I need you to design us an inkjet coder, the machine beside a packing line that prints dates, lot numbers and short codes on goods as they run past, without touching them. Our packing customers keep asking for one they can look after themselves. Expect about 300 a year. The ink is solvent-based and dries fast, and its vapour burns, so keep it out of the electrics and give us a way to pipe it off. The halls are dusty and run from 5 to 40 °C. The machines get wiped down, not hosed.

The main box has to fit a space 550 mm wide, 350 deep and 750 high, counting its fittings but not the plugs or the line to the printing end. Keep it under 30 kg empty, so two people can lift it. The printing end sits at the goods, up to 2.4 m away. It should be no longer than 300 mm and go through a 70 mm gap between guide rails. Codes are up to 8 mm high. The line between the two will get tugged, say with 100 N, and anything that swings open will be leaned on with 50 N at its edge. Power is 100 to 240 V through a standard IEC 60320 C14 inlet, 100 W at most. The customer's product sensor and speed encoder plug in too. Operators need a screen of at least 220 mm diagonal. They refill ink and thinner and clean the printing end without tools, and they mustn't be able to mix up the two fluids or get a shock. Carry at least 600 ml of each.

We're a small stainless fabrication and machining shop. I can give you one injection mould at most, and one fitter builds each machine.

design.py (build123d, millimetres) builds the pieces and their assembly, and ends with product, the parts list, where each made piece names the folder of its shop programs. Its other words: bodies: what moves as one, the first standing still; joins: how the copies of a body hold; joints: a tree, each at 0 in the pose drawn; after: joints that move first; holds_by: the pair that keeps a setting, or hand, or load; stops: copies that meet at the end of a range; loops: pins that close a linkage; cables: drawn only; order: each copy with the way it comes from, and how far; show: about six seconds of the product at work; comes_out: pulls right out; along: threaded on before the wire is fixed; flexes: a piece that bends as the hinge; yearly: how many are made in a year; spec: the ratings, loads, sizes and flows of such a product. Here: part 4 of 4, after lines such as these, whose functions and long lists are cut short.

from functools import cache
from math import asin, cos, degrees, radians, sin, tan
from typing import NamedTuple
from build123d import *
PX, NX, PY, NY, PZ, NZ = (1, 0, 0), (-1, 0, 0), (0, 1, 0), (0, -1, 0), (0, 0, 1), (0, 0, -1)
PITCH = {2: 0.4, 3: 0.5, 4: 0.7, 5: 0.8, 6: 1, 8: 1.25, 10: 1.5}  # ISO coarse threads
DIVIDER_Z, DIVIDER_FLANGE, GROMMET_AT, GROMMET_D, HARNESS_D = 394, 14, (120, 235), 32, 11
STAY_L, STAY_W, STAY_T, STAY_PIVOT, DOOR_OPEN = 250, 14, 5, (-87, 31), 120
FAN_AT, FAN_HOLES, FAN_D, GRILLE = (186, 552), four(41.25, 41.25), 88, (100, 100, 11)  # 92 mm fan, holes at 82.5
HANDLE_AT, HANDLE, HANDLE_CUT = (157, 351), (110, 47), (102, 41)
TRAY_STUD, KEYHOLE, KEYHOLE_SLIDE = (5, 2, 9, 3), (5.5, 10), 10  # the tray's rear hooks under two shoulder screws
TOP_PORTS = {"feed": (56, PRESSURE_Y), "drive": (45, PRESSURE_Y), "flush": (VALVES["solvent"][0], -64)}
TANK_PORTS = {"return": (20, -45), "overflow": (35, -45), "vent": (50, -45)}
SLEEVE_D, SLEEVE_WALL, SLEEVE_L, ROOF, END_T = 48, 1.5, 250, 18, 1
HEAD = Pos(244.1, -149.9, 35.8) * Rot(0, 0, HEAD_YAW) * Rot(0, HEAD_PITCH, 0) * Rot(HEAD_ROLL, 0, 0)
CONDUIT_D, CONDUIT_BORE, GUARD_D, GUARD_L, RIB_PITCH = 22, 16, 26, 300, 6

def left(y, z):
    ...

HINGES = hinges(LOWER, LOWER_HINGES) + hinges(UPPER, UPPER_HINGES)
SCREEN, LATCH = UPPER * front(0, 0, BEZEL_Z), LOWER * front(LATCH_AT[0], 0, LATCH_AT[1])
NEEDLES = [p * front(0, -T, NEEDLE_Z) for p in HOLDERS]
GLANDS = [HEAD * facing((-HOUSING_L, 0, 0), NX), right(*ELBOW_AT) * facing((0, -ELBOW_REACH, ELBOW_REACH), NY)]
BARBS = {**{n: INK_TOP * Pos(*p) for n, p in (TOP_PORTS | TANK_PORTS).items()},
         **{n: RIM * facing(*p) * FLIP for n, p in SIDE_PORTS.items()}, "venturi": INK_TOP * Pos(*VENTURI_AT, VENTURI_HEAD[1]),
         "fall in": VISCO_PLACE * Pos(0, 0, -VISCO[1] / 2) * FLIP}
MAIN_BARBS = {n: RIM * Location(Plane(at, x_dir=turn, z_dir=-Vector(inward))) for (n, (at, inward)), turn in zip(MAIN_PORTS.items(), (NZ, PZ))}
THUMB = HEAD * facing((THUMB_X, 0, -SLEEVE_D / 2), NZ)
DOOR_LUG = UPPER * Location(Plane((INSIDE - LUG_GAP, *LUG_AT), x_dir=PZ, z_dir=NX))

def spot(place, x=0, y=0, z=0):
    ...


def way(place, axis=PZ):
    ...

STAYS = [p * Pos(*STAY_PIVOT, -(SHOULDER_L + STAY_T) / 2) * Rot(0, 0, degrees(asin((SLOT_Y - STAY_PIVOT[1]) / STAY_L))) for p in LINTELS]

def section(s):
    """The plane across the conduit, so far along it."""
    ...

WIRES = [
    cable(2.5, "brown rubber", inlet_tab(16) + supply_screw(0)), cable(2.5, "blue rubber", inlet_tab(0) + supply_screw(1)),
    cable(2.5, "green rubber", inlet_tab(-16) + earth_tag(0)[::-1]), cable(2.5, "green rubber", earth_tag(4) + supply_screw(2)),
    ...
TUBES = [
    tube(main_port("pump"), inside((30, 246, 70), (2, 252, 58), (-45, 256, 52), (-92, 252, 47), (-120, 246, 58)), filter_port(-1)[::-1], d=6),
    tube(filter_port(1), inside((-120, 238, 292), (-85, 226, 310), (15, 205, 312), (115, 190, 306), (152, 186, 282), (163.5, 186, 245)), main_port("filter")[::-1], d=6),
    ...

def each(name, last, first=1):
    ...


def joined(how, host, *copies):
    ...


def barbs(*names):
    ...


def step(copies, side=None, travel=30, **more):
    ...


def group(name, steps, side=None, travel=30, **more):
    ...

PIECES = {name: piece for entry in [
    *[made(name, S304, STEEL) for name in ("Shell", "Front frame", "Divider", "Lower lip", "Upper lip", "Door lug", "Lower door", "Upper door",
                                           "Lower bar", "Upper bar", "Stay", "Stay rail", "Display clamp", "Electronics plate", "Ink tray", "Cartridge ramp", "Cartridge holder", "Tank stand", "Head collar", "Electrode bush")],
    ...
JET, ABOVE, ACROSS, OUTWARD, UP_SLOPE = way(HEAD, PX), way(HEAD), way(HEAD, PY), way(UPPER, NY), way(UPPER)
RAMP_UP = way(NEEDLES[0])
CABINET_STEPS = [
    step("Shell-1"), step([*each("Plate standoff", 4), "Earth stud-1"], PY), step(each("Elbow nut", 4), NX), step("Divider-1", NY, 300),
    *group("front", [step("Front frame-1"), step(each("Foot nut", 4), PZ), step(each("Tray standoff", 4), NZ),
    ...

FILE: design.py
INK_STEPS = [
    step("Ink tray-1"), step(each("Panel nut", 7), PY), *group("stand", [step("Tank stand-1"), step(each("Rim nut", 8), NZ)], PZ),
    *group("ramp", [step("Cartridge ramp-1"), step(each("Cartridge holder", 2), PZ), step(each("Key stud", 2), -RAMP_UP, 35)], PZ),
    step(each("Needle", 2), RAMP_UP), step(each("Needle nut", 2), -RAMP_UP), step(["Filter clip-1", *each("Viscometer clip", 2), "Vacuum pump-1", "Flush pump-1"], NY), step(each("Panel screw", 7), NY),
    step("Main filter-1", PZ, 100), step("Ball sensor-1", NY),
    *group("viscometer", [step("Viscometer tube-1"), step("Viscometer glass-1", PZ, 70), step(barbs("fall in"), NZ), step("Viscometer ball-1", PZ, 80),
                          step("Ball stop-1", PX), step("Viscometer barb-1", PZ)], PZ, 80), step("Mixer tank-1", PZ, 110),
    *group("manifold", [step("Manifold-1"), step(["Strainer-1", "Tank seal-1"], NZ), step("Gallery plug-1", NX),
                        step(barbs("ink", "solvent", "bleed"), NY), step(["Restrictor-1", "Main barb-1"], PY), step("Main barb-2", PX),
                        *group("venturi", [step("Venturi-1"), step("Venturi head seal-1", NZ), step("Venturi seal-1", NZ), step("Venturi jet-1", PZ), step(barbs("venturi"), PZ),
                                           step("Dip pipe-1", NZ)], PZ, 110),
                        step([*each("Long level pin", 2), "Middle level pin-1", "Short level pin-1"], PZ, 110), step([*each("Level nut", 4), *barbs(*TOP_PORTS, *TANK_PORTS), "Pressure sensor-1", "Filler cap-1"], PZ),
                        step(["Ink pump-1", *each("Solenoid valve", 4)], PZ), step([*each("Pump screw", 4), *each("Valve screw", 8), *each("Venturi screw", 2)], PZ)], PZ, 100),
    step(each("Rim screw", 8), PZ, 40),
]

LOWER_STEPS = [
    step("Lower door-1"), step(["Door stud-1", "Stay rail-1", "Lower bar-1"], PY), step(each("Door leaf", 2), NX), step(each("Door leaf screw", 4), PX), step(["Lower gasket-1", "Earth washer-2"], PY), step("Earth tag-2", PY),
    step(["Latch housing-1", "Latch knob-1"], NY, 35), step(["Latch nut-1", "Earth nut-2"], PY), step("Badge-1", NY),
]
UPPER_STEPS = [
    step("Upper door-1"), step(["Door stud-2", "Stay rail-2"], -OUTWARD), step("Upper bar-1", -OUTWARD), step(each("Door leaf", 4, 3), NX), step(each("Door leaf screw", 8, 5), PX),
    step(["Upper gasket-1", "Earth washer-3"], -OUTWARD), step("Earth tag-3", -OUTWARD), step("Earth nut-3", -OUTWARD), step(["Status lamp-1", "Lamp grommet-1"], OUTWARD),
    *group("bezel", [step("Bezel-1"), step([*each("Bezel insert", 10), "Display gasket-1", "Bezel gasket-1"], -OUTWARD), step("Status lens-1", OUTWARD)], OUTWARD),
    step("Display-1", -OUTWARD), step(each("Display clamp", 2), -OUTWARD), step([*each("Bezel screw", 6), *each("Edge screw", 4)], -OUTWARD),
]
HEAD_STEPS = [
    step("Head chassis-1"), step(["Phase pin-1", "Cover sensor-1", "Strobe LED-1", "Electrode dowel-1", *each("Plate resistor", 2)], ABOVE), step("Gutter-1", JET), step("Gutter screw-1", -ACROSS),
    step([*each("Deck spacer", 6), "Electrode bush-1", *each("Pitch screw", 2), "Sensor nut-1", "Gutter sensor-1"], -ABOVE),
    *group("heater block", [step("Heater block-1"), step(["Heater-1", "Head barb-3"], JET), step(each("Head barb", 2), -JET), step(each("Head valve", 2), ABOVE), step(each("Head valve screw", 4), ABOVE)], ABOVE),
    *group("generator", [step("Drop generator-1"), step(["Generator pivot-1", "Generator peg-1"], -ABOVE), step("Passage plug-1", ACROSS), step(["Passage plug-2", "Head earth washer-2"], ABOVE),
                         step("Head earth screw-2", ABOVE), step(["Piezo-1", "Head barb-4", "Last filter-1"], -JET), step("Backing mass-1", -JET), step("Nozzle seal-1", JET),
                         *group("nozzle", [step("Nozzle plate-1"), step("Jewel-1", -JET)], JET), step(each("Nozzle screw", 2), JET)], ABOVE),
    *[step(c, -ABOVE) for c in ("Generator washer-1", "Generator wave washer-1", "Generator screw-1")], step("Yaw screw-1", -ACROSS), step("Yaw screw-2", ACROSS),
    step(["Charge electrode-1", "Straight plate-1", "Flared plate-1"], ABOVE), step("Electrode screw-1", ABOVE), step([*each("Deck screw", 6), "Charge screw-1"], -ABOVE),
    *group("collar", [step("Head collar-1"), step(each("Chassis dowel", 2), ABOVE), step("Collar bush-1", -JET), step("Head earth washer-1", JET), step("Head earth screw-1", JET)], -ABOVE, 50),
    step(each("Chassis screw", 2), ABOVE),
    step("Rear housing-1", -JET), step(each("Housing screw", 3), -JET, 50), step("Head gland-1", -JET),
    *group("sleeve", [step("Sleeve-1"), step("End plate-1", JET), step("Cover magnet-1", path=[3 * ABOVE, -100 * JET])], JET, SLEEVE_L), step("Thumbscrew-1", -ABOVE),
]


def members(steps):
    return [c for s in steps for c in (members(s["steps"]) if "group" in s else s["put"]) if c[0] != "@"]


GUARD_END, DOORS, UNSCREWED = section(GUARD_L).origin, ("lower", "upper"), 14 * 360
LATCH_PARTS, SLEEVE_PARTS = ["Latch knob-1", "Latch cam-1", "Cam screw-1"], ["Sleeve-1", "End plate-1", "Cover magnet-1"]
CARTRIDGES = {"ink cartridge": "Cartridge-1", "solvent cartridge": "Solvent cartridge-1"}
BRAKE = ["Stay wave washer-1", "Stay shim-1", "Friction washer-2"]
product = {
    "name": "Continuous inkjet coder", "yearly": 300, "pieces": PIECES,
    "bodies": {"cabinet": ["Shell-1"], "lower door": [c for c in members(LOWER_STEPS) if c not in LATCH_PARTS] + each("Hinge pin", 2), "latch": LATCH_PARTS,
               "upper door": members(UPPER_STEPS) + each("Hinge pin", 4, 3), "door screw": ["Door screw-1"], "fan": ["Fan rotor-1"],
               "lower stay": ["Stay-1", "Slide screw-1"], "upper stay": ["Stay-2", "Slide screw-2", "Friction washer-1", *BRAKE],
               **{name: [copy] for name, copy in CARTRIDGES.items()}, "sleeve": SLEEVE_PARTS, "thumbscrew": ["Thumbscrew-1"],
               "head": [c for c in members(HEAD_STEPS) if c not in SLEEVE_PARTS + ["Thumbscrew-1"]] + ["Bend guard-1"], "conduit": ["Swivel gland-1", "Conduit-1"]},
    "joins": [
        # TIG seams, ground flush outside; the bars are welded along the skin and at both ends; rails and holders are spot welded, and the door studs shot on
        *joined("weld", "Shell-1", "Front frame-1", "Divider-1"), *joined("weld", "Front frame-1", *each("Lower lip", 2), *each("Upper lip", 2), "Door lug-1", "Divider-1"),
        *joined("weld", "Lower lip-1", "Lower lip-2", "Door lug-2"), *joined("weld", "Upper lip-1", "Upper lip-2", "Door lug-3"),
        *joined("weld", "Ink tray-1", "Tank stand-1", "Cartridge ramp-1"), *joined("weld", "Cartridge ramp-1", *each("Cartridge holder", 2)), ["End plate-1", "Sleeve-1", "weld"],
        *joined("weld", "Lower door-1", "Door stud-1", "Stay rail-1", "Lower bar-1"), *joined("weld", "Upper door-1", "Door stud-2", "Stay rail-2", "Upper bar-1"),
        # Nuts, studs and standoffs clinch the sheet into a groove, and the bezel's knurled inserts are melted in
        *joined("press", "Shell-1", *each("Plate standoff", 4), *each("Elbow nut", 4), "Earth stud-1"),
        *joined("press", "Front frame-1", *each("Foot nut", 4), *each("Tray standoff", 4)), *joined("press", "Electronics plate-1", *each("Board standoff", 6)),
        *joined("press", "Ink tray-1", *each("Panel nut", 7)), *joined("press", "Tank stand-1", *each("Rim nut", 8)), *joined("press", "Bezel-1", *each("Bezel insert", 10)),
        *[[pin, leaf, "press"] for pin, leaf in zip(each("Hinge pin", 4), each("Door leaf", 4))], ["Jewel-1", "Nozzle plate-1", "press"],
        *[[stud, holder, "press"] for stud, holder in zip(each("Key stud", 2), each("Cartridge holder", 2))], *joined("press", "Viscometer tube-1", "Viscometer glass-1", "Ball stop-1"),
        *joined("press", "Head chassis-1", *each("Deck spacer", 6), "Electrode bush-1", *each("Plate resistor", 2), "Phase pin-1", "Electrode dowel-1"), ["Elbow bush-1", "Elbow-1", "press"],
        *joined("press", "Head collar-1", *each("Chassis dowel", 2), "Collar bush-1"), *joined("press", "Drop generator-1", "Generator pivot-1", "Generator peg-1"),
        *[[cover, base, "snap"] for cover, base in zip(each("Grille", 2), each("Grille base", 2))],
        *joined("snap", "Shell-1", *each("Handle", 2)), ["Rating plate-1", "Shell-1", "glue"], ["Cover magnet-1", "Sleeve-1", "glue"], *joined("glue", "Lower door-1", "Lower gasket-1", "Badge-1"),
        *joined("glue", "Upper door-1", "Upper gasket-1", "Status lamp-1"), *joined("glue", "Bezel-1", "Status lens-1", "Display gasket-1", "Bezel gasket-1"),
        *joined("glue", "Piezo-1", "Drop generator-1", "Backing mass-1"), ["Heater-1", "Heater block-1", "glue"],  # silver epoxy: body and backing mass are the piezo's leads
        ["Filter clip-1", "Main filter-1", "clamp"], *[[clip, "Viscometer tube-1", "clamp"] for clip in each("Viscometer clip", 2)],
        *joined("crimp", "Head gland-1", "Conduit-1", "Bend guard-1"), ["Conduit-1", "Swivel gland-1", "crimp"],  # each gland's nut closes a clamping ring
    ],
    "joints": [
        {"name": "swivel", "type": "hinge", "on": "cabinet", "moves": "conduit", "at": spot(GLANDS[1]), "axis": PZ, "range": [-20, 22]},
        {"name": "head", "type": "hinge", "on": "conduit", "moves": "head", "at": GUARD_END, "axis": (spot(HEAD) - GUARD_END).cross(Vector(PZ)).normalized(), "range": [0, 10], "flexes": "Conduit-1", "holds_by": "hand"},
        {"name": "latch", "type": "hinge", "on": "lower door", "moves": "latch", "at": spot(LATCH), "axis": PY, "range": [0, 90], "holds_by": ["Latch housing-1", "Latch knob-1"]},
        {"name": "lower door", "type": "hinge", "on": "cabinet", "moves": "lower door", "at": spot(HINGES[0]), "axis": NZ, "range": [0, DOOR_OPEN], "after": {"latch": 90, "swivel": 20}},
        {"name": "door screw", "type": "screw", "on": "cabinet", "moves": "door screw", "at": spot(DOOR_LUG), "axis": PX, "pitch": PITCH[5], "range": [0, UNSCREWED], "comes_out": True},
        {"name": "upper door", "type": "hinge", "on": "cabinet", "moves": "upper door", "at": spot(HINGES[2]), "axis": -UP_SLOPE, "range": [0, DOOR_OPEN],
         "after": {"door screw": UNSCREWED}, "holds_by": ["Friction washer-2", "Stay rail-2"]},
        *[{"name": f"{door} stay", "type": "hinge", "on": "cabinet", "moves": f"{door} stay", "at": spot(p), "axis": way(p)} for door, p in zip(DOORS, STAYS)],
        {"name": "fan", "type": "hinge", "on": "cabinet", "moves": "fan", "at": spot(left(*FAN_AT)), "axis": PX},
        *[{"name": name, "type": "slide", "on": "cabinet", "moves": name, "axis": RAMP_UP, "at": spot(place), "range": [0, 220], "comes_out": True, "holds_by": "hand", "after": {"latch": 90, "swivel": 20, "lower door": 110}}
          for name, place in zip(CARTRIDGES, NEEDLES)],
        {"name": "thumbscrew", "type": "screw", "on": "head", "moves": "thumbscrew", "at": spot(THUMB), "axis": -ABOVE, "pitch": PITCH[4], "range": [0, 18 * 360], "after": {"head": 10}, "comes_out": True},
        {"name": "sleeve", "type": "slide", "on": "head", "moves": "sleeve", "at": spot(HEAD), "axis": JET, "range": [0, SLEEVE_L], "after": {"head": 10, "thumbscrew": 2 * 360},
         "comes_out": True, "holds_by": ["Thumbscrew-1", "Sleeve-1"]},
    ],
    "loops": [{"between": [f"{door} door", f"{door} stay"], "type": "slot", "at": spot(p, STAY_L), "axis": way(p), "along": PX} for door, p in zip(DOORS, STAYS)],
    "stops": [{"joint": "latch", "at": a, "between": ["Latch cam-1", "Latch housing-1"]} for a in (0, 90)]
    + [{"joint": name, "at": 0, "between": [copy, f"Needle-{k}"]} for k, (name, copy) in enumerate(CARTRIDGES.items(), 1)]
    + [{"joint": f"{door} door", "at": DOOR_OPEN, "between": [f"Slide screw-{k}", f"Stay rail-{k}"]} for k, door in enumerate(DOORS, 1)],
    "cables": WIRES + TUBES,
    "order": [
        *CABINET_STEPS, *group("ink system", INK_STEPS, path=[(0, -KEYHOLE_SLIDE, 0), (0, 0, 6), (0, -300, 0)]), step(each("Tray screw", 2), path=[(0, 0, 30), (0, -100, 0)]),
        step(list(CARTRIDGES.values()), RAMP_UP, 220),
        *group("lower door", [*LOWER_STEPS, step("Stay-1", PY), step("Slide screw-1", NZ)], NY), step(each("Hinge pin", 2), PZ, 40),
        *group("upper door", [*UPPER_STEPS, step("Friction washer-1", -OUTWARD), step("Stay-2", -OUTWARD),
                              *group("brake", [step("Slide screw-2"), *[step(c, UP_SLOPE) for c in BRAKE]], -UP_SLOPE)], OUTWARD, 40), step(each("Hinge pin", 4, 3), UP_SLOPE, 40),
        *[step(c, path=[(0, 125, 0), (0, 0, 100), (100, 0, 0)]) for c in LATCH_PARTS[1:]], step("Pivot screw-1", path=[(0, 0, -25), (0, 125, 0), (320, 0, 0)]),
        step("Pivot screw-2", path=[-20 * UP_SLOPE, Vector(*GROMMET_AT, 440) - spot(STAYS[1], z=-20), (0, 0, -88), (0, HANDLE_AT[0] - GROMMET_AT[1], 0), (120, 0, 0)]),
        step("Grommet-1", path=[(0, 0, -42), (0, HANDLE_AT[0] - GROMMET_AT[1], 0), (120, 0, 0)]),
        step(["Handle-2", "Door screw-1"], PX),
        # Tubes and wires are drawn through the conduit and connected before the head is closed
        *group("umbilical", [step("Conduit-1"), step("Bend guard-1", in_place="threaded"), *group("head", HEAD_STEPS, JET)], NZ, 15),
    ],
    "show": [{"light": True, "seconds": 0.5}, {"move": {"fan": 1080, "latch": 90, "swivel": 20}, "seconds": 1}, {"move": {"lower door": 110, "fan": 2160}, "seconds": 1.5},
             {"move": {"ink cartridge": 120}, "seconds": 0.8}, {"move": {"ink cartridge": 0}, "seconds": 0.8}, {"move": {"door screw": UNSCREWED}, "seconds": 0.4},
             {"move": {"upper door": DOOR_OPEN, "fan": 3240}, "seconds": 1.3}],
    "spec": {"volts": 220, "watts": 100, "hot": {"Heater-1": 45},
             "flows": [{"of": "ink", "bar": 3.6, "in": spot(MAIN_BARBS["filter"], z=-18), "out": spot(BARBS["drive"], z=-12), "bore": 2}]},
}
